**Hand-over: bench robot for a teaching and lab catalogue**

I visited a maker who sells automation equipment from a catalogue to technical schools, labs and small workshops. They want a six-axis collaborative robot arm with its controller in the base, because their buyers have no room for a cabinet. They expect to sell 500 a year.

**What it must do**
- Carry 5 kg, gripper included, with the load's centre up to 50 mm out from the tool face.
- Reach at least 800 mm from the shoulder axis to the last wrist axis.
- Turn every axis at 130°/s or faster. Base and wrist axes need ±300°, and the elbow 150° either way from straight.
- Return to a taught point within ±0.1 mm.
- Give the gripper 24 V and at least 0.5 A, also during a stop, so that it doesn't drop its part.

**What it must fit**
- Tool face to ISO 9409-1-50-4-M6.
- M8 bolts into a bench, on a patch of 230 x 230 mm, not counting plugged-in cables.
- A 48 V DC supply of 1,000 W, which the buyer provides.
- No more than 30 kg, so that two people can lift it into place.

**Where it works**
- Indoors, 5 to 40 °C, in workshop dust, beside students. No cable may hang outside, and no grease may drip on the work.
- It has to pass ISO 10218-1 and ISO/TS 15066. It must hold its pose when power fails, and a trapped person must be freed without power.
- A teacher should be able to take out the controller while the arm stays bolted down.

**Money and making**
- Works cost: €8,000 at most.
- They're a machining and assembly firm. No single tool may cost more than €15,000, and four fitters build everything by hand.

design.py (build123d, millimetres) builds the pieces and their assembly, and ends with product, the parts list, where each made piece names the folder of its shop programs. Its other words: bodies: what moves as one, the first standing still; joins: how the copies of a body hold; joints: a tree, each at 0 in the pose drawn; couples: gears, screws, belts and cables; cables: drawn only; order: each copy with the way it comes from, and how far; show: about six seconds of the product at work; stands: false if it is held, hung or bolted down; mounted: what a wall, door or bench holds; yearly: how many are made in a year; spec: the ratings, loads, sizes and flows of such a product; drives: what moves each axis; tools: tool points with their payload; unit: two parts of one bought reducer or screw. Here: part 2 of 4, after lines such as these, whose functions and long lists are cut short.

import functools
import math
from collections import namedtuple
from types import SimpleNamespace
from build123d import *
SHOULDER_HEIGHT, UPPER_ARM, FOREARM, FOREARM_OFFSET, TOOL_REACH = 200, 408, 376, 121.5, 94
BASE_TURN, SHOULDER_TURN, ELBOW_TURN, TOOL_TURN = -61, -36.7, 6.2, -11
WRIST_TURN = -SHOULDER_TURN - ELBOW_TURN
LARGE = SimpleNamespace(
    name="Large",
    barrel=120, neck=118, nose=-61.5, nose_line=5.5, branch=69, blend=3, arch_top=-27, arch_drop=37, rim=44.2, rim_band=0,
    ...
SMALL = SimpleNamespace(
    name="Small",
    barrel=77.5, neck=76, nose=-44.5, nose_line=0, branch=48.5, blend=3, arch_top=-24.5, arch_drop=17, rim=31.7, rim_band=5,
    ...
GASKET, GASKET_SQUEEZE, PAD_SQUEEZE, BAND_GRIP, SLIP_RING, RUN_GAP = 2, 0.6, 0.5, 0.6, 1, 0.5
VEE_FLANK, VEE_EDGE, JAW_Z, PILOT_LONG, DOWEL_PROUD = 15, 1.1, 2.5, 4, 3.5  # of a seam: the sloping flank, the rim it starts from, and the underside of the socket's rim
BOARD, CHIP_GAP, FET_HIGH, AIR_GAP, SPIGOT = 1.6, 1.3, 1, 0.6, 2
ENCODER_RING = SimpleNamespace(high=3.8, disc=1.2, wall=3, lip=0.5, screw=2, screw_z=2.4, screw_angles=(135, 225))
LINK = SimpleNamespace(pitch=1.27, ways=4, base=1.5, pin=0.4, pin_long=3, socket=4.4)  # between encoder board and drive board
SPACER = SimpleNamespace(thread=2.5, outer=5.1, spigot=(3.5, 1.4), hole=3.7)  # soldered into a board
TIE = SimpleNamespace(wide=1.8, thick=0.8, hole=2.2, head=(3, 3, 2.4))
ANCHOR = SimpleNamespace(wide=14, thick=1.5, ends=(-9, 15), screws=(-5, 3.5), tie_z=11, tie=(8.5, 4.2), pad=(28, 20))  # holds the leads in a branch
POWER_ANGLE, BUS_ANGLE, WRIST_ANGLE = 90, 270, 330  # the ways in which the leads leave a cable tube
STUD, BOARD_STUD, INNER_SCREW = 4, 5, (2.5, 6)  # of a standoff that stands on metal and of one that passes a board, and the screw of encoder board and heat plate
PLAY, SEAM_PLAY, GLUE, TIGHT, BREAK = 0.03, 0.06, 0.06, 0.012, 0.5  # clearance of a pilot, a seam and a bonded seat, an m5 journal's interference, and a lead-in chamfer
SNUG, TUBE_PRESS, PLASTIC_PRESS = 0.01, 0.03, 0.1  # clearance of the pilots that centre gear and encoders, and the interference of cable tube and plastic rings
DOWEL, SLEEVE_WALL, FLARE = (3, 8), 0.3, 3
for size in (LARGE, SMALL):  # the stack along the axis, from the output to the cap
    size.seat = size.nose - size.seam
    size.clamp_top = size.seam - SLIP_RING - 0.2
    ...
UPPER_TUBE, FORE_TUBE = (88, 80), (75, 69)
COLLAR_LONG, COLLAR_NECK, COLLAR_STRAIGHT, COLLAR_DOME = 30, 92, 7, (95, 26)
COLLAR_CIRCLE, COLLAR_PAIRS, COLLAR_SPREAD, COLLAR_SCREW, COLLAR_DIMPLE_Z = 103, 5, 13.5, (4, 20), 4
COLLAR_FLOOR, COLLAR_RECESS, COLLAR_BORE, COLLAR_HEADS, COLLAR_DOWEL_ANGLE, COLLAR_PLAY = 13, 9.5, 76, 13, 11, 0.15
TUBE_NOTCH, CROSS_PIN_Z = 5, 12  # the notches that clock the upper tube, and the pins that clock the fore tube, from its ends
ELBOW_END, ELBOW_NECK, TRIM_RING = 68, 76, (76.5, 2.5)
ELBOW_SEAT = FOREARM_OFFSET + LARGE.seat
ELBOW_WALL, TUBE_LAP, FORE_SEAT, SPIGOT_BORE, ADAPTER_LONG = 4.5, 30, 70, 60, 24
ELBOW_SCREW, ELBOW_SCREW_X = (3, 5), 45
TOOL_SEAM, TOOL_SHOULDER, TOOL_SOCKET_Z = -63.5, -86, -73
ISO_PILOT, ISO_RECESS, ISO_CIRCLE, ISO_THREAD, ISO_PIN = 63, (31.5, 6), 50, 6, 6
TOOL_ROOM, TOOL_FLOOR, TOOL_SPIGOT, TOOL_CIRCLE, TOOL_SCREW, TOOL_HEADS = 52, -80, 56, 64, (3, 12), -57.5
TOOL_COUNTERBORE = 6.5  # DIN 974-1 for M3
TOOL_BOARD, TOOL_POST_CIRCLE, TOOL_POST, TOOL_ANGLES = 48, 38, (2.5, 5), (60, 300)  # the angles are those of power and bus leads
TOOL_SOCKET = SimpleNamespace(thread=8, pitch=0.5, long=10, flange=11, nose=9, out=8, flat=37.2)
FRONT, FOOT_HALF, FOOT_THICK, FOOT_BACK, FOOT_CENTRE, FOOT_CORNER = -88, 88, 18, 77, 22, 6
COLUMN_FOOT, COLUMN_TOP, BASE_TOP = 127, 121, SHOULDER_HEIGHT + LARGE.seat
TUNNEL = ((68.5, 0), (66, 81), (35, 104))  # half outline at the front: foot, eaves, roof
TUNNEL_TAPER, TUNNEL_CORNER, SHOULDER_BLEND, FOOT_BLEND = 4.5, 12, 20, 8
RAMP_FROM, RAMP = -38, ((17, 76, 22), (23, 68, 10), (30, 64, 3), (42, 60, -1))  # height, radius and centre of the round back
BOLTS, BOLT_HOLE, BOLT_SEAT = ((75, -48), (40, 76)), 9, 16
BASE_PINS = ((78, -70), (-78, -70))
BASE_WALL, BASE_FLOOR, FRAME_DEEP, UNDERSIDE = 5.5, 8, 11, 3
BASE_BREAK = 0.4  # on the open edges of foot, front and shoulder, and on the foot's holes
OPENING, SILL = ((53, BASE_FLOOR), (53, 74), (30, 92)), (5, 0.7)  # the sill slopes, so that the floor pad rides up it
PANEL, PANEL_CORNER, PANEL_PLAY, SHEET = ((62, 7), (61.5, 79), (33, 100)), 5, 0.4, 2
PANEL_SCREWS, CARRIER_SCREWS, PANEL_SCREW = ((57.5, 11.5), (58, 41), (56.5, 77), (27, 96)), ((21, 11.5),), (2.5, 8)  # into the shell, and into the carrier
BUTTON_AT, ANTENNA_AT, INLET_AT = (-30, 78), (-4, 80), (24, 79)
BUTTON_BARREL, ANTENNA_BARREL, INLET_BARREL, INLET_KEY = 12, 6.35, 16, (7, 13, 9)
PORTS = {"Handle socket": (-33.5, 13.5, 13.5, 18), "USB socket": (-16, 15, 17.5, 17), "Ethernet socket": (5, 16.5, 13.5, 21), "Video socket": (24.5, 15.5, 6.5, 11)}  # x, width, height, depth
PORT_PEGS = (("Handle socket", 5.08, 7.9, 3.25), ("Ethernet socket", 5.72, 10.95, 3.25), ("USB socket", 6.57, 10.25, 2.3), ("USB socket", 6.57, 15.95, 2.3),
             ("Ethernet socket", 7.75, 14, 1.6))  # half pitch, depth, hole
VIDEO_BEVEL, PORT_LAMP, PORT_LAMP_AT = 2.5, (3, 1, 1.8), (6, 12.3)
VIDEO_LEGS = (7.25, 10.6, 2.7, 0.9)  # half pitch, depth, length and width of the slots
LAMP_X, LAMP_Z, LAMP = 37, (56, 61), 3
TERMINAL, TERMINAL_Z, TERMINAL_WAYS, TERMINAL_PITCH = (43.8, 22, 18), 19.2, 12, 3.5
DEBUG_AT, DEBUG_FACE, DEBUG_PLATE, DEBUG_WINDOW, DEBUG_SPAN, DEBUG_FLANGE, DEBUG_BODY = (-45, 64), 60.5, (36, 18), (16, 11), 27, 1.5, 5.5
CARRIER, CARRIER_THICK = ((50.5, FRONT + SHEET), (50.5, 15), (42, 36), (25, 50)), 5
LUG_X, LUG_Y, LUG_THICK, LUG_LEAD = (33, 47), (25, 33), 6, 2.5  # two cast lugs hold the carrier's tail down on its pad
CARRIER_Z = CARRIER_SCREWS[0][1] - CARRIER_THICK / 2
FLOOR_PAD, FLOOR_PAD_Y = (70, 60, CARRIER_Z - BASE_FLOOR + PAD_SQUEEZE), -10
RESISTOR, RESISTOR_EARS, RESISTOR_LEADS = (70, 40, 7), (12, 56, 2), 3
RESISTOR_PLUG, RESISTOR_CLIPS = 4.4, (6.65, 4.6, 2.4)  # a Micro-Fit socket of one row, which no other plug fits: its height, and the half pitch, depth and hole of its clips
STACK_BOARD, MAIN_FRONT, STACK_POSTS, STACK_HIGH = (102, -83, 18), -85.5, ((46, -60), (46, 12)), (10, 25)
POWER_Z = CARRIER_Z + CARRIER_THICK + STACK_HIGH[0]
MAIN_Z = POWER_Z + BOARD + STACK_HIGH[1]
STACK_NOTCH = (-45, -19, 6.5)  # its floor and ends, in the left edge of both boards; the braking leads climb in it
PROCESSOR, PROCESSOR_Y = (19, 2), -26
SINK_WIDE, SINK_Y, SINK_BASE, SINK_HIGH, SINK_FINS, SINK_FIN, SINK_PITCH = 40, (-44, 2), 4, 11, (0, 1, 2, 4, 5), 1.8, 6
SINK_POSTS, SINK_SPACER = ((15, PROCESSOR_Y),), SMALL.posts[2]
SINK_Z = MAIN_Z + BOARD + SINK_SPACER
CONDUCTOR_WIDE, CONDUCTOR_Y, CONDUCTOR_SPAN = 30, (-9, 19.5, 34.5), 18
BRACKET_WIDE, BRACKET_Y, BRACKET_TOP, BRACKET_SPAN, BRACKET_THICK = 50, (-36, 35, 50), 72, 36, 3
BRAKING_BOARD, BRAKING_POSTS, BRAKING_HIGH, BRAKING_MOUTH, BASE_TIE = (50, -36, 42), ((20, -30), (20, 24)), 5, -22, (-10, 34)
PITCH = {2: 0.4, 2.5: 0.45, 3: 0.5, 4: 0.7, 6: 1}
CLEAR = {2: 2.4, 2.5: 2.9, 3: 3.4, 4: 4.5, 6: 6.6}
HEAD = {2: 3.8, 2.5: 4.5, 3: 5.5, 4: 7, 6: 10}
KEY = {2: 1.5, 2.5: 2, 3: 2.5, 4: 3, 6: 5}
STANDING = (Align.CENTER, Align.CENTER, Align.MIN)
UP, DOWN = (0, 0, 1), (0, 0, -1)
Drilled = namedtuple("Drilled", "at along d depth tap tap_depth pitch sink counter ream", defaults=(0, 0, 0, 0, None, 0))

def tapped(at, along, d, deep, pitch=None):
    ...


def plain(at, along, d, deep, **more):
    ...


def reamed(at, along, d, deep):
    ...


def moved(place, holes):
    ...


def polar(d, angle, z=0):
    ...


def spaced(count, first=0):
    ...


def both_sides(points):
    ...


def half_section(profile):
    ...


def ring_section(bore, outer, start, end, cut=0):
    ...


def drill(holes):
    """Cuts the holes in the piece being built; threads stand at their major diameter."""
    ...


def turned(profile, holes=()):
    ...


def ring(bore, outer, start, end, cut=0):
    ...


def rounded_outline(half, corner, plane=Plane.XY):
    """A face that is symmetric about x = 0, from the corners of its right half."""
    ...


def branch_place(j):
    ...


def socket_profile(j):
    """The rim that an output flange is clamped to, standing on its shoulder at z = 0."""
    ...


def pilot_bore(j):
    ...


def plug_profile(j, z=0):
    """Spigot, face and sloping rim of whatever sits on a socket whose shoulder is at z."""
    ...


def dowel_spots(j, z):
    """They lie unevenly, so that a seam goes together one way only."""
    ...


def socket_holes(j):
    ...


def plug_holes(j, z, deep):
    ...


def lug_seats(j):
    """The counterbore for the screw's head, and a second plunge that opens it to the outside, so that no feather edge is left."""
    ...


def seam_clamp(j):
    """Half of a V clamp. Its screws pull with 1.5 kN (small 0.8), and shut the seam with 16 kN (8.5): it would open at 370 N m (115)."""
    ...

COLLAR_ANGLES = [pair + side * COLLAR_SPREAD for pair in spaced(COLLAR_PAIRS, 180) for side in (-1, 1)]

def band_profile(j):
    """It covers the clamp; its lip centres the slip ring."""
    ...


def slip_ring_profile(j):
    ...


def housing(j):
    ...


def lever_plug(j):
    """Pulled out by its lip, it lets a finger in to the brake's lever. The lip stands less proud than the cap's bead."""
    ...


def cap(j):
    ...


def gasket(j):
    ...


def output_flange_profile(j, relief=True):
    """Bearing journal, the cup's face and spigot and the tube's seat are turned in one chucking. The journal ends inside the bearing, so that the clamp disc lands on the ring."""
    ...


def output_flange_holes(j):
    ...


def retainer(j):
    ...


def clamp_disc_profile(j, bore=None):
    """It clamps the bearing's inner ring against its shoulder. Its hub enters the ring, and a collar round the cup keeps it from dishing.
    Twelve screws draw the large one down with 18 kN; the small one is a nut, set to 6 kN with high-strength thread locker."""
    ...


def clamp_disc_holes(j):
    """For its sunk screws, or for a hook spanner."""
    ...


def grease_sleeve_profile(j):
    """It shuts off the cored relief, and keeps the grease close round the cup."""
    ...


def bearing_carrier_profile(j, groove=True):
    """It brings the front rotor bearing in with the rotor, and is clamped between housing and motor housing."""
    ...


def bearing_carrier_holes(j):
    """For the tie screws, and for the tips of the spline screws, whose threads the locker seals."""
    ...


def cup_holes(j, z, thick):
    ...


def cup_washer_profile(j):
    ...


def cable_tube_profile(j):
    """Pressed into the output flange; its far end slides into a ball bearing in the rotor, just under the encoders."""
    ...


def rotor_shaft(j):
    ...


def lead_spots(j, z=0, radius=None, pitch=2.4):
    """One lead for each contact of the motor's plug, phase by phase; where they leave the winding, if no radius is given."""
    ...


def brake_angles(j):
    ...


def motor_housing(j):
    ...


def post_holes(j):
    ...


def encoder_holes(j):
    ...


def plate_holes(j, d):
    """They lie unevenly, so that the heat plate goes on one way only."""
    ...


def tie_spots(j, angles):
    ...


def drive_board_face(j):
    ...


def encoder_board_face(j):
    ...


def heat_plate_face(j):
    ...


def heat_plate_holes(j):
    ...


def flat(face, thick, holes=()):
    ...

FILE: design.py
def stator_stack(j):
    with BuildPart() as stack:
        revolve(ring_section(j.stator_bore, j.stator[0], 0, j.stator[1]), Axis.Z)
        with PolarLocations(j.stator_bore / 2, 18):
            Box(2.4, 1.2, j.stator[1], align=STANDING, mode=Mode.SUBTRACT)
    return stack.part


def stator_windings(j):
    """Both end windings, with the roots of the phase leads."""
    outer, inner, top = j.stator[0] - 2 * j.stator_rim, j.stator_bore + 2.6, j.stator[1] + j.winding
    with BuildPart() as windings:
        revolve(half_section([(inner, 0), (outer, 0), (outer, -j.winding, 1.2), (inner, -j.winding, 1.2)]), Axis.Z)
        revolve(half_section([(inner, j.stator[1]), (outer, j.stator[1]), (outer, top, 1.2), (inner, top, 1.2)]), Axis.Z)
        with Locations(*lead_spots(j, top)):
            Cylinder(j.lead / 2, 1, align=STANDING)
    return windings.part


def magnet_ring(j):
    outer = j.stator_bore - 2 * AIR_GAP
    with BuildPart() as rotor:
        revolve(ring_section(j.magnet_bore, outer, -2, j.stator[1] + 2), Axis.Z)
        with Locations((0, 0, j.stator[1] / 2)):
            with PolarLocations(outer / 2, 20):
                Box((outer - j.magnet_bore) * 0.55, 0.5, j.stator[1] + 4, mode=Mode.SUBTRACT)
    return rotor.part


def brake_body(j):
    """Pressure plate, armature and coil, round the room of the friction disc. The lever frees the joint while a finger presses it; it is drawn at rest."""
    (outer, high), bore, (reach, wide, thick) = j.brake, j.hub[0] + 4, j.lever
    with BuildPart() as body:
        revolve(half_section([(bore, 0), (outer, 0, 0.3), (outer, high, 0.3), (bore, high), (bore, 4.1), (j.brake_disc + 1, 4.1), (j.brake_disc + 1, 1.5), (bore, 1.5)]), Axis.Z)
        with Locations(polar(reach + outer / 2 - 1, j.lever_angle, 0.6 * high)):
            Box(reach - outer / 2 + 1, wide, thick, rotation=(0, 0, j.lever_angle))
        with Locations(*[polar(j.brake_circle, a) for a in brake_angles(j)]):
            Hole(CLEAR[j.brake_screw[0]] / 2)
    return body.part


def brake_disc(j):
    with BuildPart() as disc:
        revolve(half_section([(0, 0.5), (j.hub[0] + 3, 0.5), (j.hub[0] + 3, 1.55), (j.brake_disc, 1.55), (j.brake_disc, 4.05), (j.hub[0] + 3, 4.05), (j.hub[0] + 3, 8), (0, 8)]), Axis.Z)
        with BuildSketch():
            Circle(j.hub[0] / 2 + 0.03)
            Rectangle(2 * j.hub[0], j.hub[1] + 0.06, mode=Mode.INTERSECT)
        extrude(amount=10, mode=Mode.SUBTRACT)
    return disc.part


def encoder_ring_holes(bore):
    r = ENCODER_RING
    return [Drilled(polar(bore + 2 * r.wall, a, r.screw_z), -polar(2, a), r.screw, r.wall + 0.2, r.screw, r.wall + 0.1, PITCH[r.screw]) for a in r.screw_angles]


def encoder_ring(j, bore, lip=0):
    """The tracks are on its face at z = 0. Two set screws hold its hub; with a lip it stops on the end of its shaft."""
    r, hub = ENCODER_RING, bore + 2 * ENCODER_RING.wall
    end = [(lip, r.high), (lip, r.high - r.lip), (bore, r.high - r.lip)] if lip else [(bore, r.high, 0.2)]
    with BuildPart() as piece:
        revolve(half_section([(bore, 0, 0.2), (j.encoder, 0), (j.encoder, r.disc), (hub, r.disc), (hub, r.high), *end]), Axis.Z)
        for hole in encoder_ring_holes(bore):
            with Locations(Plane(hole.at, z_dir=hole.along)):
                Cylinder(r.screw / 2, hole.depth, align=STANDING, mode=Mode.SUBTRACT)
    return piece.part


def link_grid():
    return GridLocations(LINK.pitch, LINK.pitch, 2, LINK.ways)


def make_link_header():
    with BuildPart() as header:
        Box(2 * LINK.pitch + 0.8, LINK.ways * LINK.pitch, LINK.base, align=STANDING)
        with link_grid():
            Box(LINK.pin, LINK.pin, LINK.base + LINK.pin_long, align=STANDING)
    return header.part


def make_link_socket():
    with BuildPart() as socket:
        Box(2 * LINK.pitch + 0.5, LINK.ways * LINK.pitch + 0.4, LINK.socket, align=STANDING)
        with link_grid():
            Box(LINK.pin + 0.05, LINK.pin + 0.05, LINK.pin_long + 0.5, align=STANDING, mode=Mode.SUBTRACT)
    return socket.part


def spacer(high):
    (spigot, deep), d = SPACER.spigot, SPACER.thread
    return turned([(d, -deep), (spigot, -deep), (spigot, 0), (SPACER.outer, 0), (SPACER.outer, high, 0.2), (d, high)])


def edge_bush(j):
    """It covers the edge of the drive board's hole, where the leads bend out of the tube."""
    outer, top = j.board_hole + PLASTIC_PRESS, BOARD + 0.5
    return turned([(j.board_hole - 1, 0), (outer, 0, 0.3), (outer, BOARD), (j.board_hole + 2, BOARD), (j.board_hole + 2, top), (j.board_hole - 1, top, 0.4)])


def o_ring(bore, cord):
    with BuildPart() as piece:
        Torus((bore + cord) / 2, cord / 2)
    return piece.part


def board_tie(j):
    return cable_tie(j.cable_tie[1], BOARD + j.wire_high + j.wire / 2 + 0.8)


def cable_tie(span, high):
    """Through two holes of a board, or round an anchor, and round the leads; it is drawn at its widest."""
    with BuildPart() as tie:
        with BuildSketch(Plane.YZ):
            with Locations((0, high / 2)):
                RectangleRounded(span + TIE.thick, high + 2 * TIE.thick, 1.2)
                RectangleRounded(span - TIE.thick, high, 0.4, mode=Mode.SUBTRACT)
        extrude(amount=TIE.wide / 2, both=True)
        with Locations((0, 0, high)):
            Box(*TIE.head, align=STANDING)
    return tie.part


def standoff(d, long, stud):
    with BuildPart() as post:
        with BuildSketch():
            RegularPolygon((d + 2.5) / 2, 6, major_radius=False)
        extrude(amount=long)
        Cylinder(d / 2, stud, align=(Align.CENTER, Align.CENTER, Align.MAX))
        with Locations((0, 0, long)):
            Hole(d / 2, min(long - 0.8, 6))
    return post.part


def screw(standard, d, long):
    head = {"ISO4762": [(d, 0), (HEAD[d], 0), (HEAD[d], d, d / 10), (0, d)],
            "ISO10642": [(d, -0.62 * d), (2.24 * d, 0), (0, 0)],
            "ISO7380": [(d, 0), (1.9 * d, 0), (1.9 * d, 0.08 * d), (1.73 * d, 0.22 * d), (1.3 * d, 0.42 * d), (0.8 * d, 0.55 * d), (0, 0.55 * d)],
            "ISO4026": [(d, 0, 0.1 * d), (0, 0)]}[standard]
    key = {"ISO4762": KEY[d], "ISO4026": d / 2}.get(standard, KEY[d] - 0.5)
    with BuildPart() as piece:
        revolve(half_section([(0, -long), (d, -long, 0.12 * d)] + head), Axis.Z)
        with BuildSketch(Plane.XY.offset(head[-1][1])):
            RegularPolygon(key / 2, 6, major_radius=False)
        extrude(amount=-0.45 * d, mode=Mode.SUBTRACT)
    return piece.part


def set_screw(d, long, point):
    with BuildPart() as piece:
        revolve(half_section([(0, -long), *point, (d, 0, 0.1 * d), (0, 0)]), Axis.Z)
        with BuildSketch():
            RegularPolygon(d / 4, 6, major_radius=False)
        extrude(amount=-0.55 * d, mode=Mode.SUBTRACT)
    return piece.part


def make_ring_screw():
    d, long = ENCODER_RING.screw, ENCODER_RING.wall
    return set_screw(d, long, [(0.6 * d, -long), (0.6 * d, 0.5 - long), (d, 0.5 - long)])


def dowel(d, long):
    return ring(0, d, 0, long, d / 10)


# ---------------------------------------------------------------- the made pieces of the two joint sizes

def make_large_housing():
    return housing(LARGE)


def make_large_cap():
    return cap(LARGE)


def make_large_lever_plug():
    return lever_plug(LARGE)


def make_large_gasket():
    return gasket(LARGE)


def make_large_band():
    return turned(band_profile(LARGE))


def make_large_seam_clamp():
    return seam_clamp(LARGE)


def make_large_slip_ring():
    return turned(slip_ring_profile(LARGE))


def make_large_output_flange():
    with BuildPart() as flange:
        revolve(half_section(output_flange_profile(LARGE)), Axis.Z)
        land = flange.edges().filter_by(GeomType.CIRCLE).filter_by(lambda e: math.isclose(2 * e.radius, LARGE.land))
        fillet(land.sort_by(Axis.Z)[0], LARGE.land_fillet)  # the disc bends to and fro at the foot of the seal's land
        drill(output_flange_holes(LARGE))
    return flange.part


def make_large_retainer():
    return retainer(LARGE)


def make_large_clamp_disc():
    return turned(clamp_disc_profile(LARGE), clamp_disc_holes(LARGE))


def make_large_grease_sleeve():
    return turned(grease_sleeve_profile(LARGE))


def make_large_bearing_carrier():
    return turned(bearing_carrier_profile(LARGE), bearing_carrier_holes(LARGE))


def make_large_cup_washer():
    return turned(cup_washer_profile(LARGE), cup_holes(LARGE, LARGE.cup_z + LARGE.boss[1], LARGE.washer_thick))


def make_large_cable_tube():
    return turned(cable_tube_profile(LARGE))


def make_large_rotor_shaft():
    return rotor_shaft(LARGE)


def make_large_motor_housing():
    return motor_housing(LARGE)


def make_large_encoder_board():
    return flat(encoder_board_face(LARGE), LARGE.encoder_thick, encoder_holes(LARGE))


def make_large_drive_board():
    return flat(drive_board_face(LARGE), BOARD, post_holes(LARGE) + plate_holes(LARGE, SPACER.hole))


def make_large_heat_plate():
    return flat(heat_plate_face(LARGE), LARGE.plate_thick, heat_plate_holes(LARGE))


def make_small_housing():
    return housing(SMALL)


def make_small_cap():
    return cap(SMALL)


def make_small_lever_plug():
    return lever_plug(SMALL)


def make_small_gasket():
    return gasket(SMALL)


def make_small_band():
    return turned(band_profile(SMALL))


def make_small_seam_clamp():
    return seam_clamp(SMALL)


def make_small_slip_ring():
    return turned(slip_ring_profile(SMALL))


def make_small_output_flange():
    return turned(output_flange_profile(SMALL), output_flange_holes(SMALL))


def make_small_retainer():
    return retainer(SMALL)


def make_small_clamp_disc():
    return turned(clamp_disc_profile(SMALL), clamp_disc_holes(SMALL))


def make_small_grease_sleeve():
    return turned(grease_sleeve_profile(SMALL))


def make_small_bearing_carrier():
    return turned(bearing_carrier_profile(SMALL), bearing_carrier_holes(SMALL))


def make_small_cup_washer():
    return turned(cup_washer_profile(SMALL), cup_holes(SMALL, SMALL.cup_z + SMALL.boss[1], SMALL.washer_thick))


def make_small_cable_tube():
    return turned(cable_tube_profile(SMALL))


def make_small_rotor_shaft():
    return rotor_shaft(SMALL)


def make_small_motor_housing():
    return motor_housing(SMALL)


def make_small_encoder_board():
    return flat(encoder_board_face(SMALL), SMALL.encoder_thick, encoder_holes(SMALL))


def make_small_drive_board():
    return flat(drive_board_face(SMALL), BOARD, post_holes(SMALL) + plate_holes(SMALL, SPACER.hole))


def make_small_heat_plate():
    return flat(heat_plate_face(SMALL), SMALL.plate_thick, heat_plate_holes(SMALL))


# ---------------------------------------------------------------- upper arm and forearm

UPPER_TUBE_LONG = UPPER_ARM - 2 * (LARGE.branch + COLLAR_FLOOR)


def make_upper_tube():
    """Two notches in line take the collars' pins, and so set the shoulder and elbow axes parallel."""
    with BuildPart() as tube:
        revolve(half_section(upper_tube_profile()), Axis.Z)
        with BuildSketch(Plane.YZ):
            with Locations((0, 0), (0, UPPER_TUBE_LONG)):
                SlotCenterToCenter(2 * TUBE_NOTCH, DOWEL[0] + PLAY, rotation=90)
        extrude(amount=UPPER_TUBE[0], mode=Mode.SUBTRACT)
    return tube.part


def upper_tube_profile():
    return [(UPPER_TUBE[0], 0, BREAK), (UPPER_TUBE[0], UPPER_TUBE_LONG, BREAK), (UPPER_TUBE[1], UPPER_TUBE_LONG), (UPPER_TUBE[1], 0)]


COLLAR_PIN = polar(sum(UPPER_TUBE) / 2, 0, COLLAR_RECESS)


def collar_bore():
    """The collar lands on the branch's shoulder, and is centred by its rim."""
    return [(UPPER_TUBE[0] + 2 * GLUE + 2 * BREAK, COLLAR_LONG), (UPPER_TUBE[0] + 2 * GLUE, COLLAR_LONG - BREAK), (UPPER_TUBE[0] + 2 * GLUE, COLLAR_FLOOR),
            (COLLAR_BORE, COLLAR_FLOOR), (COLLAR_BORE, COLLAR_RECESS), (LARGE.vee + COLLAR_PLAY, COLLAR_RECESS), (LARGE.vee + COLLAR_PLAY, BREAK), (LARGE.vee + COLLAR_PLAY + 2 * BREAK, 0)]


def collar_dome_radius():
    """The dome leaves the straight skirt on a tangent."""
    across, along = (LARGE.neck - COLLAR_DOME[0]) / 2, COLLAR_DOME[1] - COLLAR_STRAIGHT
    return (across ** 2 + along ** 2) / (2 * across)


def collar_holes():
    d = COLLAR_SCREW[0]
    return [plain(polar(COLLAR_CIRCLE, a, COLLAR_LONG), DOWN, CLEAR[d], COLLAR_LONG + 0.5, counter=(HEAD[d] + 0.5, COLLAR_LONG - COLLAR_HEADS)) for a in COLLAR_ANGLES] + [
        reamed(polar(COLLAR_CIRCLE, COLLAR_DOWEL_ANGLE), UP, DOWEL[0] + PLAY, DOWEL[1] / 2 + 0.5),
        reamed(COLLAR_PIN, UP, DOWEL[0], DOWEL[1] / 2 + 0.5)] + [
        plain(polar(LARGE.neck, a, COLLAR_DIMPLE_Z), -polar(2, a), 2.5, 0.7) for a in (108, 252)]  # blind, so that the skirt stays shut


def make_collar():
    half, bore = LARGE.neck / 2, [(d / 2, z) for d, z in collar_bore()]
    dome = (COLLAR_DOME[0] / 2, COLLAR_DOME[1])
    with BuildPart() as collar:
        with BuildSketch(Plane.XZ):
            with BuildLine():
                Polyline(dome, (COLLAR_NECK / 2, dome[1] + 2), (COLLAR_NECK / 2, COLLAR_LONG), *bore, (half, bore[-1][1]), (half, COLLAR_STRAIGHT))
                RadiusArc((half, COLLAR_STRAIGHT), dome, -collar_dome_radius())
            make_face()
        revolve(axis=Axis.Z)
        drill(collar_holes())
    return collar.part


def elbow_body(wall=0):
    """Round sections that fan from the elbow joint's seam to the forearm tube."""
    big, small = LARGE.neck / 2 - wall, ELBOW_NECK / 2 - wall
    sections = []
    for step in range(5):
        sine, cosine = math.sin(math.pi * step / 8), math.cos(math.pi * step / 8)
        throat = Vector(ELBOW_SEAT - (ELBOW_SEAT - small) * sine, 0, ELBOW_END - (ELBOW_END - big) * cosine)
        heel = Vector(ELBOW_SEAT - (ELBOW_SEAT + small) * sine, 0, ELBOW_END - (ELBOW_END + big) * cosine)
        across = throat - heel
        sections.append(Plane((throat + heel) / 2, x_dir=-across, z_dir=across.cross(Vector(0, 1, 0))) * Wire.make_circle(across.length / 2))
    return Solid.make_loft(sections)


ELBOW_SOCKET = Pos(ELBOW_SEAT, 0, 0) * Rot(0, 90, 0)
FORE_SPIGOT = FORE_SEAT - 2 * GLUE
ELBOW_SCREW_Z = LARGE.neck / 2


def elbow_room():
    j = LARGE
    with BuildPart() as room:
        add(elbow_body(ELBOW_WALL))
        add(ELBOW_SOCKET * turned([(j.mouth, 1), (j.mouth, -j.seat_thick), (j.barrel + 10, -j.seat_thick - 5), (j.barrel + 10, 1)]), mode=Mode.SUBTRACT)
        revolve(half_section([(SPIGOT_BORE, ELBOW_END + 1), (SPIGOT_BORE, ELBOW_END - 3), (ELBOW_NECK, ELBOW_END - 9), (ELBOW_NECK, ELBOW_END + 1)]), Axis.Z, mode=Mode.SUBTRACT)
        add(ELBOW_SOCKET * ring(0, j.mouth, -2, 12))
        revolve(ring_section(0, SPIGOT_BORE, ELBOW_END - 2, ELBOW_END + TUBE_LAP + 4), Axis.Z)
    return room.part


def cross_pin_hole(outer, z, d=DOWEL[0]):
    """Through one wall, for a pin that clocks the fore tube on its spigot"""
    return reamed(polar(outer, 180, z), (1, 0, 0), d, DOWEL[1])


def elbow_holes():
    plug = tapped((ELBOW_SCREW_X, 0, ELBOW_SCREW_Z + 2.5), DOWN, ELBOW_SCREW[0], ELBOW_SCREW[1] + 4)._replace(sink=7)
    return moved(ELBOW_SOCKET, socket_holes(LARGE)) + [plug, cross_pin_hole(FORE_SPIGOT, ELBOW_END + TRIM_RING[1] + CROSS_PIN_Z)]


def make_elbow():
    with BuildPart() as elbow:
        add(elbow_body())
        add(ELBOW_SOCKET * turned(socket_profile(LARGE)))
        revolve(half_section([(0, ELBOW_END), (FORE_SPIGOT, ELBOW_END), (FORE_SPIGOT, ELBOW_END + TUBE_LAP, 1), (0, ELBOW_END + TUBE_LAP)]), Axis.Z)
        add([elbow_room(), ELBOW_SOCKET * pilot_bore(LARGE)], mode=Mode.SUBTRACT)
        drill(elbow_holes())
    return elbow.part


def trim_ring_profile():
    return [(TRIM_RING[0], 0), (TRIM_RING[0], TRIM_RING[1]), (FORE_SEAT + 0.1, TRIM_RING[1]), (FORE_SEAT + 0.1, 0)]


def make_trim_ring():
    return turned(trim_ring_profile())


FORE_TUBE_LONG = FOREARM - ELBOW_END - SMALL.branch - ADAPTER_LONG - 2 * TRIM_RING[1]


def fore_tube_profile():
    long = FORE_TUBE_LONG
    return [(FORE_TUBE[0], 0, 0.3), (FORE_TUBE[0], long, 0.3), (FORE_SEAT, long, BREAK), (FORE_SEAT, long - TUBE_LAP), (FORE_TUBE[1], long - TUBE_LAP),
            (FORE_TUBE[1], TUBE_LAP), (FORE_SEAT, TUBE_LAP), (FORE_SEAT, 0, BREAK)]


def fore_tube_holes():
    return [cross_pin_hole(FORE_TUBE[0], z, DOWEL[0] + PLAY) for z in (CROSS_PIN_Z, FORE_TUBE_LONG - CROSS_PIN_Z)]


def make_fore_tube():
    return turned(fore_tube_profile(), fore_tube_holes())


def wrist_adapter_profile(waist=True):
    j, end = SMALL, ADAPTER_LONG + TUBE_LAP
    *plug, root = plug_profile(j)
    groove = [root, (j.vee_root, j.seam)] if waist else [(j.vee, j.seam)]
    return [*plug, *groove, (j.neck, j.seam, 0.3), (j.neck, ADAPTER_LONG, 0.3), (FORE_SPIGOT, ADAPTER_LONG), (FORE_SPIGOT, end, 1),
            (SPIGOT_BORE + 3, end, BREAK), (SPIGOT_BORE + 3, j.seam + 5), (j.recess[0], j.seam + 5, 2), (j.recess[0], plug[0][1], 2)]


def wrist_adapter_holes():
    return plug_holes(SMALL, 0, DOWEL_PROUD + 0.5) + [cross_pin_hole(FORE_SPIGOT, ADAPTER_LONG + TRIM_RING[1] + CROSS_PIN_Z)]


def make_wrist_adapter():
    return turned(wrist_adapter_profile(), wrist_adapter_holes())


# ---------------------------------------------------------------- tool end

def tool_body_profile(groove=True):
    j = SMALL
    socket = [(d, z + j.seat, *cut) for d, z, *cut in socket_profile(j)[:5]]
    socket = socket if groove else [(j.vee, j.seat), *socket[3:]]
    return [(j.neck, TOOL_SEAM, 0.3), (j.neck, j.seat), *socket, (j.pilot, TOOL_SEAM + SPIGOT + 0.3), (TOOL_SPIGOT, TOOL_SEAM + SPIGOT + 0.3), (TOOL_SPIGOT, TOOL_SEAM, 0.3)]


def tool_body_holes():
    top, d = SMALL.seat, TOOL_SCREW[0]
    return moved(Pos(0, 0, SMALL.seat), socket_holes(SMALL)) + [
        plain(polar(TOOL_CIRCLE, a, top), DOWN, CLEAR[d], top - TOOL_SEAM + 1, counter=(TOOL_COUNTERBORE, top - TOOL_HEADS)) for a in spaced(8, 22.5)]


def make_tool_body():
    return turned(tool_body_profile(), tool_body_holes())


def tool_flange_profile():
    face, (recess, deep) = -TOOL_REACH, ISO_RECESS
    return [(ISO_PILOT, face, 1), (ISO_PILOT, TOOL_SHOULDER), (SMALL.neck, TOOL_SHOULDER, 1), (SMALL.neck, TOOL_SEAM, 0.3), (TOOL_SPIGOT - PLAY, TOOL_SEAM),
            (TOOL_SPIGOT - PLAY, TOOL_SEAM + SPIGOT, 0.3), (TOOL_ROOM, TOOL_SEAM + SPIGOT), (TOOL_ROOM, TOOL_FLOOR), (0, TOOL_FLOOR), (0, face + deep), (recess, face + deep), (recess, face, BREAK)]


TOOL_POSTS = [polar(TOOL_POST_CIRCLE, a) for a in spaced(3)]


def tool_flange_holes():
    s, half = TOOL_SOCKET, SMALL.neck / 2
    return ([tapped(polar(ISO_CIRCLE, a, -TOOL_REACH), UP, ISO_THREAD, 8) for a in spaced(4, 45)] + [reamed(polar(ISO_CIRCLE, 180, -TOOL_REACH), UP, ISO_PIN, 6)]
            + [tapped(polar(TOOL_CIRCLE, a, TOOL_SEAM), DOWN, TOOL_SCREW[0], 7) for a in spaced(8, 22.5)]
            + [tapped(spot + (0, 0, TOOL_FLOOR), DOWN, TOOL_POST[0], BOARD_STUD + 0.8) for spot in TOOL_POSTS]
            + [tapped((-half, 0, TOOL_SOCKET_Z), (1, 0, 0), s.thread, half - TOOL_ROOM / 2 + 1.5, s.pitch)._replace(counter=(s.flange + 0.5, half - s.flat))])


def make_tool_flange():
    return turned(tool_flange_profile(), tool_flange_holes())


def tool_board_face():
    with BuildSketch() as face:
        Circle(TOOL_BOARD / 2)
        with Locations(*tie_spots(SMALL, TOOL_ANGLES)):
            Circle(TIE.hole / 2, mode=Mode.SUBTRACT)
    return face.sketch


def make_tool_board():
    return flat(tool_board_face(), BOARD, [(spot.X, spot.Y, TOOL_POST[0] + 0.2) for spot in TOOL_POSTS])


def make_tool_socket():  # M8, eight pins, IEC 61076-2-104
    s = TOOL_SOCKET
    with BuildPart() as socket:
        revolve(half_section([(0, -s.long), (s.thread, -s.long, 0.3), (s.thread, 0), (s.flange, 0), (s.flange, 3, 0.5), (s.nose, 3), (s.nose, s.out + 1, 0.5), (6, s.out + 1), (6, 3), (0, 3)]), Axis.Z)
        with Locations((0, 0, 3)):
            with PolarLocations(1.9, 7):
                Cylinder(0.3, 5, align=STANDING)
            Cylinder(0.3, 5, align=STANDING)
    return socket.part


# ---------------------------------------------------------------- base

def foot_face(z, radius=FOOT_BACK, centre=FOOT_CENTRE, front=FRONT - 12):
    """Round behind, with straight sides that widen toward the front."""
    angle = math.atan2(FRONT - FOOT_CENTRE, FOOT_HALF) + math.acos(FOOT_BACK / math.hypot(FOOT_HALF, FOOT_CENTRE - FRONT))
    x, y = radius * math.cos(angle), centre + radius * math.sin(angle)
    corner = x + (y - front) * math.tan(angle)
    with BuildSketch(Plane.XY.offset(z)) as face:
        with BuildLine():
            Polyline((-x, y), (-corner, front), (corner, front), (x, y))
            ThreePointArc((x, y), (0, centre + radius), (-x, y))
        make_face()
    return face.sketch


def across_base(y):
    return Plane.XZ.offset(-y)


def tunnel_face(y, wall=0, floor=-20):
    narrow = TUNNEL_TAPER * (y - FRONT) / -FRONT + wall
    (foot, _), (eaves, eaves_z), (roof, roof_z) = TUNNEL
    return rounded_outline([(foot - narrow, floor), (eaves - narrow, eaves_z - wall / 2), (roof - wall / 3, roof_z - wall)], TUNNEL_CORNER - wall, across_base(y))


@functools.cache
def base_skin():
    """Column, tunnel, foot and ramp, running on past the front face and below the floor."""
    with BuildPart() as skin:
        Cone(COLUMN_FOOT / 2, COLUMN_TOP / 2 - 0.25, BASE_TOP + 10, align=STANDING, rotation=(0, 0, 90))
        loft([tunnel_face(FRONT - 12), tunnel_face(0)], ruled=True)
        split(bisect_by=Plane.XY.offset(1), keep=Keep.TOP)
        fillet([e for e in skin.edges() if e.geom_type != GeomType.LINE and -COLUMN_FOOT / 2 < e.center().Y < -2 and 2 < e.center().Z < BASE_TOP], SHOULDER_BLEND)
        loft([foot_face(-6, FOOT_BACK + 0.6), foot_face(FOOT_THICK - BASE_BREAK), foot_face(FOOT_THICK, FOOT_BACK - BASE_BREAK)], ruled=True)
        root = [e for e in skin.edges() if e.center().Y > FRONT - 11 and all(
            abs(p.Z - FOOT_THICK) < 0.01 and abs(p.X) < TUNNEL[0][0] + 2 and p.Y < COLUMN_FOOT / 2 for p in (e @ 0, e @ 0.5, e @ 1))]
        fillet(root, FOOT_BLEND)
        loft([foot_face(z, radius, centre, RAMP_FROM + (z - FOOT_THICK) / 12) for z, radius, centre in RAMP], ruled=True)
    return skin.part


def base_room():
    """The cored room of the controller, open at the panel and at the seam."""
    j, top = LARGE, BASE_TOP - LARGE.seat_thick
    inner = [d - 2 * BASE_WALL for d in (COLUMN_FOOT, COLUMN_TOP)]
    with BuildPart() as room:
        revolve(half_section([(0, 0), (inner[0], 0), (inner[1], top - 5, 4), (j.mouth, top), (j.mouth, BASE_TOP + j.seam_face + 1), (0, BASE_TOP + j.seam_face + 1)]), Axis.Z)
        loft([tunnel_face(FRONT + FRAME_DEEP, BASE_WALL), tunnel_face(0, BASE_WALL)], ruled=True)
        split(bisect_by=Plane.XY.offset(BASE_FLOOR), keep=Keep.TOP)
        with BuildSketch(Plane.YZ.offset(DEBUG_FACE - 7.5)):  # pad for the debug port
            with Locations(DEBUG_AT):
                RectangleRounded(DEBUG_PLATE[0] + 2, DEBUG_PLATE[1] + 4, 4)
        extrude(amount=12, mode=Mode.SUBTRACT)
        extrude(rounded_outline(OPENING, 2, across_base(FRONT + FRAME_DEEP + 1)), amount=FRAME_DEEP + 6)
        with BuildSketch(Plane.YZ):
            edge, (long, drop) = FRONT + SHEET, SILL
            Polygon((edge + long, BASE_FLOOR), (edge + long, BASE_FLOOR + 1), (edge - long, BASE_FLOOR + 1), (edge - long, BASE_FLOOR - drop), (edge, BASE_FLOOR - drop), align=None)
        extrude(amount=FLOOR_PAD[0] / 2 + 3, both=True)
        with BuildSketch(Plane.YZ.offset(LUG_X[0]), Plane.YZ.offset(-LUG_X[1])):
            low, high, back = CARRIER_Z + CARRIER_THICK, CARRIER_Z + CARRIER_THICK + LUG_THICK, COLUMN_FOOT / 2
            Polygon((LUG_Y[0], low + LUG_LEAD), (LUG_Y[1], low), (back, low), (back, high), (LUG_Y[0], high), align=None)
        extrude(amount=LUG_X[1] - LUG_X[0], mode=Mode.SUBTRACT)
    return room.part


def base_underside(below=0):
    """The hollow under the floor."""
    with BuildPart() as hollow:
        loft([foot_face(z, COLUMN_FOOT / 2 - 8 - lean, 0, FRONT + FRAME_DEEP + 3 + lean) for z, lean in ((-below, -below / 5), (UNDERSIDE, UNDERSIDE / 5))], ruled=True)
    return hollow.part


def panel_spots(y=FRONT + SHEET, screws=PANEL_SCREWS):
    return [Vector(x, y, z) for x, z in both_sides(screws)]


def debug_spots(x=DEBUG_FACE):
    return [Vector(x, DEBUG_AT[0] + side * DEBUG_SPAN / 2, DEBUG_AT[1]) for side in (1, -1)]


def foot_holes():
    high = RAMP[-1][0]
    return [plain((x, y, high), DOWN, BOLT_HOLE, high + 1, counter=(BOLT_SEAT, high - FOOT_THICK + 0.5)) for x, y in both_sides(BOLTS)]


def underside_holes():
    return [reamed((x, y, 0), UP, 6, 10) for x, y in BASE_PINS]


def foot_mouths():
    """Countersinks on the bolts' seats, and in the sole."""
    seats = [(h.at - (0, 0, h.counter[1]), DOWN, BOLT_HOLE) for h in foot_holes()]
    sole = [((h.at.X, h.at.Y, 0), UP, h.ream or h.d) for h in foot_holes() + underside_holes()]
    return [plain(at, along, d, 1, sink=d + 2 * BASE_BREAK) for at, along, d in seats + sole]


def panel_threads():
    return [tapped(spot, (0, 1, 0), PANEL_SCREW[0], 7) for spot in panel_spots()]

def debug_threads():
    return [tapped(spot, (-1, 0, 0), PANEL_SCREW[0], 5.5) for spot in debug_spots()]


def panel_recess():
    return rounded_outline([(x + PANEL_PLAY, z + PANEL_PLAY * (1 if z > 50 else -1)) for x, z in PANEL], PANEL_CORNER + PANEL_PLAY, across_base(FRONT + SHEET))


def debug_floors():
    """The seat of the debug plate, and the window behind it."""
    floors = []
    for (wide, high), x in (([size + 2 * PANEL_PLAY for size in DEBUG_PLATE], DEBUG_FACE), (DEBUG_WINDOW, OPENING[0][0])):
        with BuildSketch(Plane.YZ.offset(x)) as floor:
            with Locations(DEBUG_AT):
                RectangleRounded(wide, high, 3.4)
        floors.append(floor.sketch)
    return floors


def foot_outline():
    """What the mill leaves of the foot: its front, and the two front corners."""
    with BuildSketch() as outline:
        Polygon((FOOT_HALF + 0.5, FRONT), (FOOT_HALF + 0.5, 2 * FOOT_BACK), (-FOOT_HALF - 0.5, 2 * FOOT_BACK), (-FOOT_HALF - 0.5, FRONT), align=None)
        fillet(outline.vertices(), FOOT_CORNER + 2)
    return outline.sketch


def make_base_shell():
    with BuildPart() as shell:
        add(base_skin())
        extrude(foot_outline(), amount=BASE_TOP, mode=Mode.INTERSECT)
        add(base_underside(1), mode=Mode.SUBTRACT)
        extrude(panel_recess(), amount=SHEET + 1, mode=Mode.SUBTRACT)
        sole, *_, shoulder = shell.faces().filter_by(Plane.XY).sort_by(Axis.Z)
        front = shell.faces().filter_by(Plane.XZ).sort_by(Axis.Y)[0]
        chamfer(sole.edges() + shoulder.edges() + front.inner_wires()[0].edges() + [e for e in front.outer_wire().edges() if e.center().Z > FOOT_THICK - 1], BASE_BREAK)
        add(Pos(0, 0, BASE_TOP) * turned(socket_profile(LARGE)))
        add([base_room(), Pos(0, 0, BASE_TOP) * pilot_bore(LARGE)], mode=Mode.SUBTRACT)
        for floor in debug_floors():
            extrude(floor, amount=20, mode=Mode.SUBTRACT)
        drill(moved(Pos(0, 0, BASE_TOP), socket_holes(LARGE)) + foot_holes() + underside_holes() + panel_threads() + debug_threads())
        drill(foot_mouths())
    return shell.part


# ---------------------------------------------------------------- panel and controller

PORT_Z = MAIN_Z + BOARD


def panel_holes():
    return ([(x, z, CLEAR[PANEL_SCREW[0]]) for x, z in both_sides(PANEL_SCREWS + CARRIER_SCREWS)] + [(LAMP_X, z, LAMP + 0.3) for z in LAMP_Z]
            + [(*at, d + 0.25) for at, d in ((BUTTON_AT, BUTTON_BARREL), (ANTENNA_AT, ANTENNA_BARREL), (INLET_AT, INLET_BARREL))])


def port_face(name, play=0):
    """The front of a board socket, standing on y = 0."""
    _, wide, high, _ = PORTS[name]
    with BuildSketch() as face:
        with Locations((0, high / 2)):
            Rectangle(wide + 2 * play, high + 2 * play)
        if name == "Video socket":
            chamfer(face.vertices().group_by(Axis.Y)[0], VIDEO_BEVEL)
    return face.sketch


def panel_face():
    with BuildSketch() as face:
        add(rounded_outline(PANEL, PANEL_CORNER))
        for name, (x, *_) in PORTS.items():
            with Locations((x, PORT_Z)):
                add(port_face(name, 0.3), mode=Mode.SUBTRACT)
        with Locations((0, TERMINAL_Z + TERMINAL[1] / 2)):
            Rectangle(2 * TERMINAL[0] + 1, TERMINAL[1] + 0.6, mode=Mode.SUBTRACT)
    return face.sketch


def make_panel():
    return flat(panel_face(), SHEET, panel_holes())


def debug_plate_face():
    with BuildSketch() as face:
        RectangleRounded(*DEBUG_PLATE, 3)
        SlotOverall(9.2, 3.6, mode=Mode.SUBTRACT)  # USB type C
    return face.sketch


DEBUG_HOLES = [(side * DEBUG_SPAN / 2, 0, CLEAR[PANEL_SCREW[0]]) for side in (1, -1)]


def make_debug_plate():
    return flat(debug_plate_face(), SHEET, DEBUG_HOLES)


CONDUCTOR_FEET = both_sides([(CONDUCTOR_SPAN / 2, CONDUCTOR_Y[2] - 4)])
CONDUCTOR_HEADS = both_sides([(CONDUCTOR_SPAN / 2, CONDUCTOR_Y[0] + 5)])
BRACKET_FEET = both_sides([(BRACKET_SPAN / 2, BRACKET_Y[2] - 4)])
RESISTOR_FEET = [(0, FLOOR_PAD_Y + side * (RESISTOR[1] + RESISTOR_EARS[1]) / 4) for side in (1, -1)]
CARRIER_TOP = CARRIER_Z + CARRIER_THICK


def carrier_holes():
    return ([tapped((x, y, CARRIER_THICK), DOWN, 3, CARRIER_THICK + 1) for x, y in both_sides(STACK_POSTS) + CONDUCTOR_FEET + BRACKET_FEET + RESISTOR_FEET]
            + [tapped(spot - (0, 0, CARRIER_Z), (0, 1, 0), PANEL_SCREW[0], 7) for spot in panel_spots(screws=CARRIER_SCREWS)])


def carrier_face():
    return rounded_outline(CARRIER, 3)


def make_carrier():
    with BuildPart() as plate:
        extrude(carrier_face(), amount=CARRIER_THICK)
        drill(carrier_holes())
    return plate.part


def make_floor_pad():
    """Leads the carrier's heat into the shell's floor, and takes up the casting's tolerance."""
    with BuildPart() as pad:
        Box(*FLOOR_PAD, align=(Align.CENTER, Align.CENTER, Align.MAX))
    return pad.part


def make_braking_resistor():
    """It lies flat on the carrier, right over the floor pad."""
    with BuildPart() as resistor:
        Box(*RESISTOR, align=STANDING)
        Box(*RESISTOR_EARS, align=STANDING)
        with Locations(*[(x, y - FLOOR_PAD_Y, RESISTOR_EARS[2]) for x, y in RESISTOR_FEET]):
            Hole(CLEAR[3] / 2)
    return resistor.part


def z_strip(wide, thick, ys, top, holes, threads=()):
    """A sheet bent twice, to a radius of its thickness: its upper leg points to the front, its foot to the back."""
    front, web, back = ys
    with BuildPart() as strip:
        with BuildSketch(Plane.YZ) as section:
            Polygon((front, top), (front, top - thick), (web, top - thick), (web, CARRIER_TOP), (back, CARRIER_TOP), (back, CARRIER_TOP + thick),
                    (web + thick, CARRIER_TOP + thick), (web + thick, top), align=None)
            for corners, radius in ((((web, top - thick), (web + thick, CARRIER_TOP + thick)), thick), (((web + thick, top), (web, CARRIER_TOP)), 2 * thick)):
                fillet([v for v in section.vertices() if any(math.dist((v.X, v.Y), corner) < 0.01 for corner in corners)], radius)
        extrude(amount=wide / 2, both=True)
        with Locations(*[(x, y, top) for x, y in holes]):
            Hole(CLEAR[3] / 2)
        if threads:
            drill(threads)
    return strip.part


CONDUCTOR_TOP = SINK_Z + SINK_BASE + SHEET


def make_heat_conductor():
    return z_strip(CONDUCTOR_WIDE, SHEET, CONDUCTOR_Y, CONDUCTOR_TOP, CONDUCTOR_FEET + CONDUCTOR_HEADS)


def bracket_threads():
    return [tapped((x, y, BRACKET_TOP), DOWN, 3, BRACKET_THICK + 1) for x, y in both_sides(BRAKING_POSTS)]


def make_z_bracket():
    return z_strip(BRACKET_WIDE, BRACKET_THICK, BRACKET_Y, BRACKET_TOP, BRACKET_FEET, bracket_threads())


def sink_outline():
    """Fins at the front, and a shelf for the conductor behind."""
    points = [(SINK_Y[0], 0), (SINK_Y[1], 0), (SINK_Y[1], SINK_BASE)]
    for fin in reversed(SINK_FINS):
        y = SINK_Y[0] + fin * SINK_PITCH
        points += [(y + SINK_FIN, SINK_BASE), (y + SINK_FIN, SINK_HIGH), (y, SINK_HIGH), (y, SINK_BASE)]
    return points[:-1]


def sink_holes():
    return ([tapped((x, y, SINK_BASE), DOWN, 3, SINK_BASE + 1) for x, y in CONDUCTOR_HEADS]
            + [plain((x, y, SINK_BASE), DOWN, CLEAR[SPACER.thread], SINK_BASE + 1) for x, y in both_sides(SINK_POSTS)])


def make_heat_sink():
    with BuildPart() as sink:
        with BuildSketch(Plane.YZ):
            Polygon(*sink_outline(), align=None)
        extrude(amount=SINK_WIDE / 2, both=True)
        drill(sink_holes())
    return sink.part


SINK_PAD = (18, 18, SINK_SPACER - PROCESSOR[1] + PAD_SQUEEZE)


def make_sink_pad():
    """The sink stands on two spacers of the main board; only this pad touches the processor."""
    with BuildPart() as pad:
        Box(*SINK_PAD, align=(Align.CENTER, Align.CENTER, Align.MAX))
    return pad.part


def stack_board_face(front):
    (wide, _, back), (floor, start, end) = STACK_BOARD, STACK_NOTCH
    with BuildSketch() as face:
        Polygon((wide / 2, front), (wide / 2, back), (-wide / 2, back), (-wide / 2, end), (floor, end), (floor, start), (-wide / 2, start), (-wide / 2, front), align=None)
        fillet(face.vertices(), 2)
    return face.sketch


def power_board_face():
    return stack_board_face(STACK_BOARD[1])


def braking_board_face():
    wide, front, back = BRAKING_BOARD
    with BuildSketch() as face:
        add(rounded_outline([(wide / 2, front), (wide / 2, back)], 2))
        with Locations(BASE_TIE), GridLocations(0, ANCHOR.tie[0], 1, 2):
            Circle(TIE.hole / 2, mode=Mode.SUBTRACT)
    return face.sketch


STACK_HOLES = [(x, y, 3.2) for x, y in both_sides(STACK_POSTS)]
BRAKING_HOLES = [(x, y, 3.2) for x, y in both_sides(BRAKING_POSTS)]


def make_power_board():
    return flat(power_board_face(), BOARD, STACK_HOLES)


def main_board_face():
    return stack_board_face(MAIN_FRONT)


def make_main_board():
    pegs = [(PORTS[name][0] + side * half, FRONT + deep, d) for name, half, deep, d in PORT_PEGS for side in (-1, 1)]
    half, deep, long, wide = VIDEO_LEGS
    with BuildPart() as board:
        add(flat(main_board_face(), BOARD, STACK_HOLES + pegs + [(x, y, SPACER.hole) for x, y in both_sides(SINK_POSTS)]))
        with BuildSketch():
            with Locations((PORTS["Video socket"][0], FRONT + deep)), GridLocations(2 * half, 0, 2, 1):
                SlotOverall(long, wide, rotation=90)
        extrude(amount=BOARD, mode=Mode.SUBTRACT)
    return board.part


def make_braking_board():
    half, deep, d = RESISTOR_CLIPS
    return flat(braking_board_face(), BOARD, BRAKING_HOLES + [(BRAKING_MOUTH + deep, RESISTOR_LEADS + side * half, d) for side in (1, -1)])


def make_processor():
    with BuildPart() as chip:
        Box(PROCESSOR[0], PROCESSOR[0], PROCESSOR[1], align=STANDING)
    return chip.part


def port(name):
    """A board socket with its mouth at y = 0, to the sizes of RJ12, USB type A, RJ45 or HDMI type A."""
    deep = PORTS[name][3]
    mouths = {"Handle socket": [(9.9, 7, 7.5), (4.2, 3, 3)], "USB socket": [(12.5, 5.1, 4.5), (12.5, 5.1, 13)],
              "Ethernet socket": [(11.9, 7, 7.5), (4.2, 3, 3)], "Video socket": [(14, 2.8, 4.2), (10.8, 2, 2.2)]}[name]
    with BuildPart() as socket:
        extrude(Plane.XZ * port_face(name), amount=-deep)
        if name == "Ethernet socket":
            add(Pos(PORT_LAMP_AT[0], 0, PORT_LAMP_AT[1]) * make_port_lamp(), mode=Mode.SUBTRACT)
        for across, tall, z in mouths:
            with Locations((0, 0, z)):
                Box(across, 1.4 * deep, tall, mode=Mode.SUBTRACT)
        for across, tall, z in mouths if name == "USB socket" else mouths[:1] if name == "Video socket" else ():
            with Locations((0, 1, z + tall / 2 - 1.4)):  # contact tongue
                Box(across - 2, deep - 2, 1.4, align=(Align.CENTER, Align.MIN, Align.CENTER))
    return socket.part


def make_port_lamp():
    with BuildPart() as lens:
        Box(*PORT_LAMP, align=(Align.CENTER, Align.MIN, Align.CENTER))
    return lens.part


def make_terminal():
    """Two rows of push-in terminals; the body hangs over the board's front edge."""
    wide, high, deep = TERMINAL
    step = POWER_Z + BOARD - TERMINAL_Z
    with BuildPart() as block:
        Box(wide, deep, high, align=(Align.CENTER, Align.MIN, Align.MIN))
        with Locations((0, STACK_BOARD[1] - FRONT - 0.3, 0)):
            Box(wide, deep, step, align=(Align.CENTER, Align.MIN, Align.MIN), mode=Mode.SUBTRACT)
        with BuildSketch(Plane.XZ):
            with Locations((0, high / 2)):
                Rectangle(wide - 2, 2.5)
                with GridLocations(TERMINAL_PITCH, high / 2 + 1, TERMINAL_WAYS, 2):
                    Rectangle(2.4, 3.2)
        extrude(amount=-3, mode=Mode.SUBTRACT)
    return block.part


def make_lamp_block():
    """Two lamps in one black holder, standing on the board behind the panel."""
    with BuildPart() as holder:
        with Locations((0, SHEET + 0.3, 0)):
            Box(4.6, 8, LAMP_Z[1] - PORT_Z + 2.5, align=(Align.CENTER, Align.MIN, Align.MIN))
    return holder.part


def make_lamp():
    with BuildPart() as lens:
        Cylinder(LAMP / 2, SHEET + 1.3, align=STANDING)
        fillet(lens.edges().sort_by(Axis.Z)[-1], 1.2)
    return lens.part


def make_button():
    return turned([(0, -18), (BUTTON_BARREL - 1, -18), (BUTTON_BARREL - 1, -12), (BUTTON_BARREL, -12), (BUTTON_BARREL, 0), (14, 0), (14, 1.5, 0.7), (10.6, 1.5), (10.6, 0.7), (9, 0.7), (9, 1.8, 0.3), (0, 1.8)])


def make_button_ring():
    return ring(9, 10.6, 0.7, 1.55)


def make_antenna():  # on an SMA bulkhead jack, 1/4-36
    with BuildPart() as stub:
        revolve(half_section([(0, -9), (ANTENNA_BARREL, -9), (ANTENNA_BARREL, 0), (9, 0), (9, 4), (14, 7), (14, 18), (0, 18)]), Axis.Z)
        fillet(stub.edges().sort_by(Axis.Z)[-1], 3)
    return stub.part


def make_inlet():
    with BuildPart() as inlet:
        revolve(half_section([(0, -14), (INLET_BARREL, -14, 0.5), (INLET_BARREL, 0), (23, 0), (23, 3, 0.5), (21, 3), (21, 11, 0.8), (16, 11, 0.4), (16, 3), (0, 3)]), Axis.Z)
        with Locations((0, 0, 3)):
            with PolarLocations(4, 4, 45):
                Cylinder(1, 7, align=STANDING)
        wide, reach, long = INLET_KEY
        with Locations((0, reach, 0)):  # the lug that the plug latches on
            Box(wide, 4, long, align=(Align.CENTER, Align.MAX, Align.MIN))
    return inlet.part


def panel_nut(thread, flats):
    with BuildPart() as nut:
        with BuildSketch():
            RegularPolygon(flats / 2, 6, major_radius=False)
            Circle(thread / 2, mode=Mode.SUBTRACT)
        extrude(amount=-2.5)
    return nut.part


def make_debug_socket():  # USB type C, with its flange clamped under the plate
    with BuildPart() as socket:
        with BuildSketch():
            RectangleRounded(DEBUG_PLATE[0] - 1, DEBUG_PLATE[1] - 4, 3)
            with GridLocations(DEBUG_SPAN, 0, 2, 1):
                Circle(CLEAR[PANEL_SCREW[0]] / 2, mode=Mode.SUBTRACT)
        extrude(amount=DEBUG_FLANGE)
        with BuildSketch(Plane.XY.offset(DEBUG_FLANGE)):
            SlotOverall(9, 3.4)
            SlotOverall(8.4, 2.6, mode=Mode.SUBTRACT)
        extrude(amount=SHEET)
        Box(13, 8, DEBUG_BODY, align=(Align.CENTER, Align.CENTER, Align.MAX))
    return socket.part


# ---------------------------------------------------------------- where the modules stand

def module_of(j, branch):
    """The frame of the output that sits in this branch or socket."""
    return branch * Pos(0, 0, -j.seat)


SHOULDER_OFFSET, WRIST_OFFSET = LARGE.branch - LARGE.seat, SMALL.branch - SMALL.seat
TURRET = Pos(0, 0, SHOULDER_HEIGHT) * Rot(0, 0, BASE_TURN)
UPPER = TURRET * Rot(SHOULDER_TURN, 0, 0) * Pos(SHOULDER_OFFSET, 0, 0)
FORE = UPPER * Pos(-FOREARM_OFFSET, 0, UPPER_ARM) * Rot(ELBOW_TURN + 90, 0, 0)
WRIST_1 = FORE * Pos(0, 0, FOREARM) * Rot(0, -90, 0) * Rot(0, 0, 180)
WRIST_2 = FORE * Pos(WRIST_OFFSET, 0, FOREARM) * Rot(WRIST_TURN + 180, 0, 0) * Rot(0, 0, 180)
WRIST_3 = WRIST_2 * Pos(0, 0, -WRIST_OFFSET) * Rot(-90, 0, 0) * Rot(0, 0, -90)
TOOL = WRIST_3 * Rot(0, 0, TOOL_TURN)
Joint = namedtuple("Joint", "name size housing housing_body output output_body range")
JOINTS = [
    Joint("base", LARGE, TURRET, "shoulder", Pos(0, 0, SHOULDER_HEIGHT), "base", (-360 - BASE_TURN, 360 - BASE_TURN)),
    Joint("shoulder", LARGE, UPPER * Rot(0, 90, 0) * Rot(0, 0, 180), "upper arm", module_of(LARGE, TURRET * branch_place(LARGE)), "shoulder", (-175 - SHOULDER_TURN, 175 - SHOULDER_TURN)),
    Joint("elbow", LARGE, UPPER * Pos(0, 0, UPPER_ARM) * Rot(0, 90, 0), "upper arm", module_of(LARGE, FORE * ELBOW_SOCKET), "forearm", (-265 - ELBOW_TURN, 85 - ELBOW_TURN)),
    Joint("wrist 1", SMALL, WRIST_1, "forearm", module_of(SMALL, WRIST_2 * branch_place(SMALL)), "wrist", (-360 + WRIST_TURN, 360 + WRIST_TURN)),
    Joint("wrist 2", SMALL, WRIST_2, "wrist", module_of(SMALL, WRIST_3 * branch_place(SMALL)), "hand", (-360, 360)),
    Joint("wrist 3", SMALL, WRIST_3, "hand", TOOL, "tool", (-360 - TOOL_TURN, 360 - TOOL_TURN)),
]

PLACES, BODIES, JOINS, SCREWS = {}, {"base": []}, [], {}


def put(name, body, *places):
    """Notes copies of a piece, and gives their names."""
    first = len(PLACES.setdefault(name, []))
    PLACES[name] += places
    names = [f"{name}-{first + k + 1}" for k in range(len(places))]
    BODIES.setdefault(body, []).extend(names)
    return names


def way(place, direction=UP):
    return [round(v, 6) for v in (Rot(*place.orientation) * Pos(direction)).position]


def point(place, at=(0, 0, 0)):
    return [round(v, 3) for v in (place * Pos(at)).position]


def step(names, place, direction=UP, travel=150):
    return {"put": names, "from": way(place, direction), "travel": travel}


def driven(name, body, place, spots, direction=UP, travel=150):
    """Screws with their heads toward direction, and the step that drives them. All those of the arm take medium thread locker."""
    return step(put(name, body, *[place * Plane(Vector(spot), z_dir=direction).location for spot in spots]), place, direction, travel)


def screwed(name, body, standard, size, *where):
    SCREWS[name] = (standard, *size)
    return driven(name, body, *where)


def seam(j, body, socket, holder, plug):
    """The steps that close a seam: the clamp's halves, their two screws, then the band, which waits stretched on the barrel and is rolled over them."""
    sides, ahead = (socket, socket * Rot(0, 0, 180)), (0, 1, 0)
    halves = put(f"{j.name} seam clamp", body, *sides)
    JOINS.extend([half, rim, "clamp"] for half in halves for rim in (holder, plug))
    return [*[step([half], side, ahead, 70) for half, side in zip(halves, sides)],
            *[screwed(f"{j.name} seam screw", body, "ISO4762", j.seam_screw, side, lug_seats(j)[:1], ahead, 40) for side in sides],
            {"put": put(f"{j.name} band", body, socket), "in_place": "opened"}]


def ring_screws(body, place, shaft):
    """The steps that set an encoder ring on its shaft."""
    r = ENCODER_RING
    return [driven("Ring screw", body, place, [polar(shaft + 2 * r.wall, a, r.screw_z)], polar(2, a), 40) for a in r.screw_angles]


def tie_down(name, body, holder, *places):
    """The step that anchors the leads. Each stretch that twists is tied at both ends, so that neither its twist nor its weight reaches a plug."""
    ties = put(name, body, *places)
    JOINS.extend([tie, *holder, "tie"] for tie in ties)
    return {"put": ties, "in_place": "tied"}


def tied(j, body, board, place, angles):
    return tie_down(f"{j.name} cable tie", body, board, *[place * Rot(0, 0, a) * Pos(j.cable_tie[0], 0, 0) for a in angles])


def power_angle(joint):
    """The elbow feeds the wrist from a socket with its own fuse."""
    return WRIST_ANGLE if joint.name == "elbow" else POWER_ANGLE


def seam_parts(j, body, socket, holder):
    """The steps that make a socket ready: its dowels and its slip ring."""
    pins = put("Large seam dowel" if j is LARGE else "Dowel", body, *[socket * Pos(spot) for spot in dowel_spots(j, j.seam_face + DOWEL_PROUD - j.seam_dowel[1])])
    JOINS.extend([pin, holder, "press"] for pin in pins)
    return [step(pins, socket, UP, 20), step(put(f"{j.name} slip ring", body, socket * Pos(0, 0, j.seam - SLIP_RING - 0.1)), socket, UP, 20)]
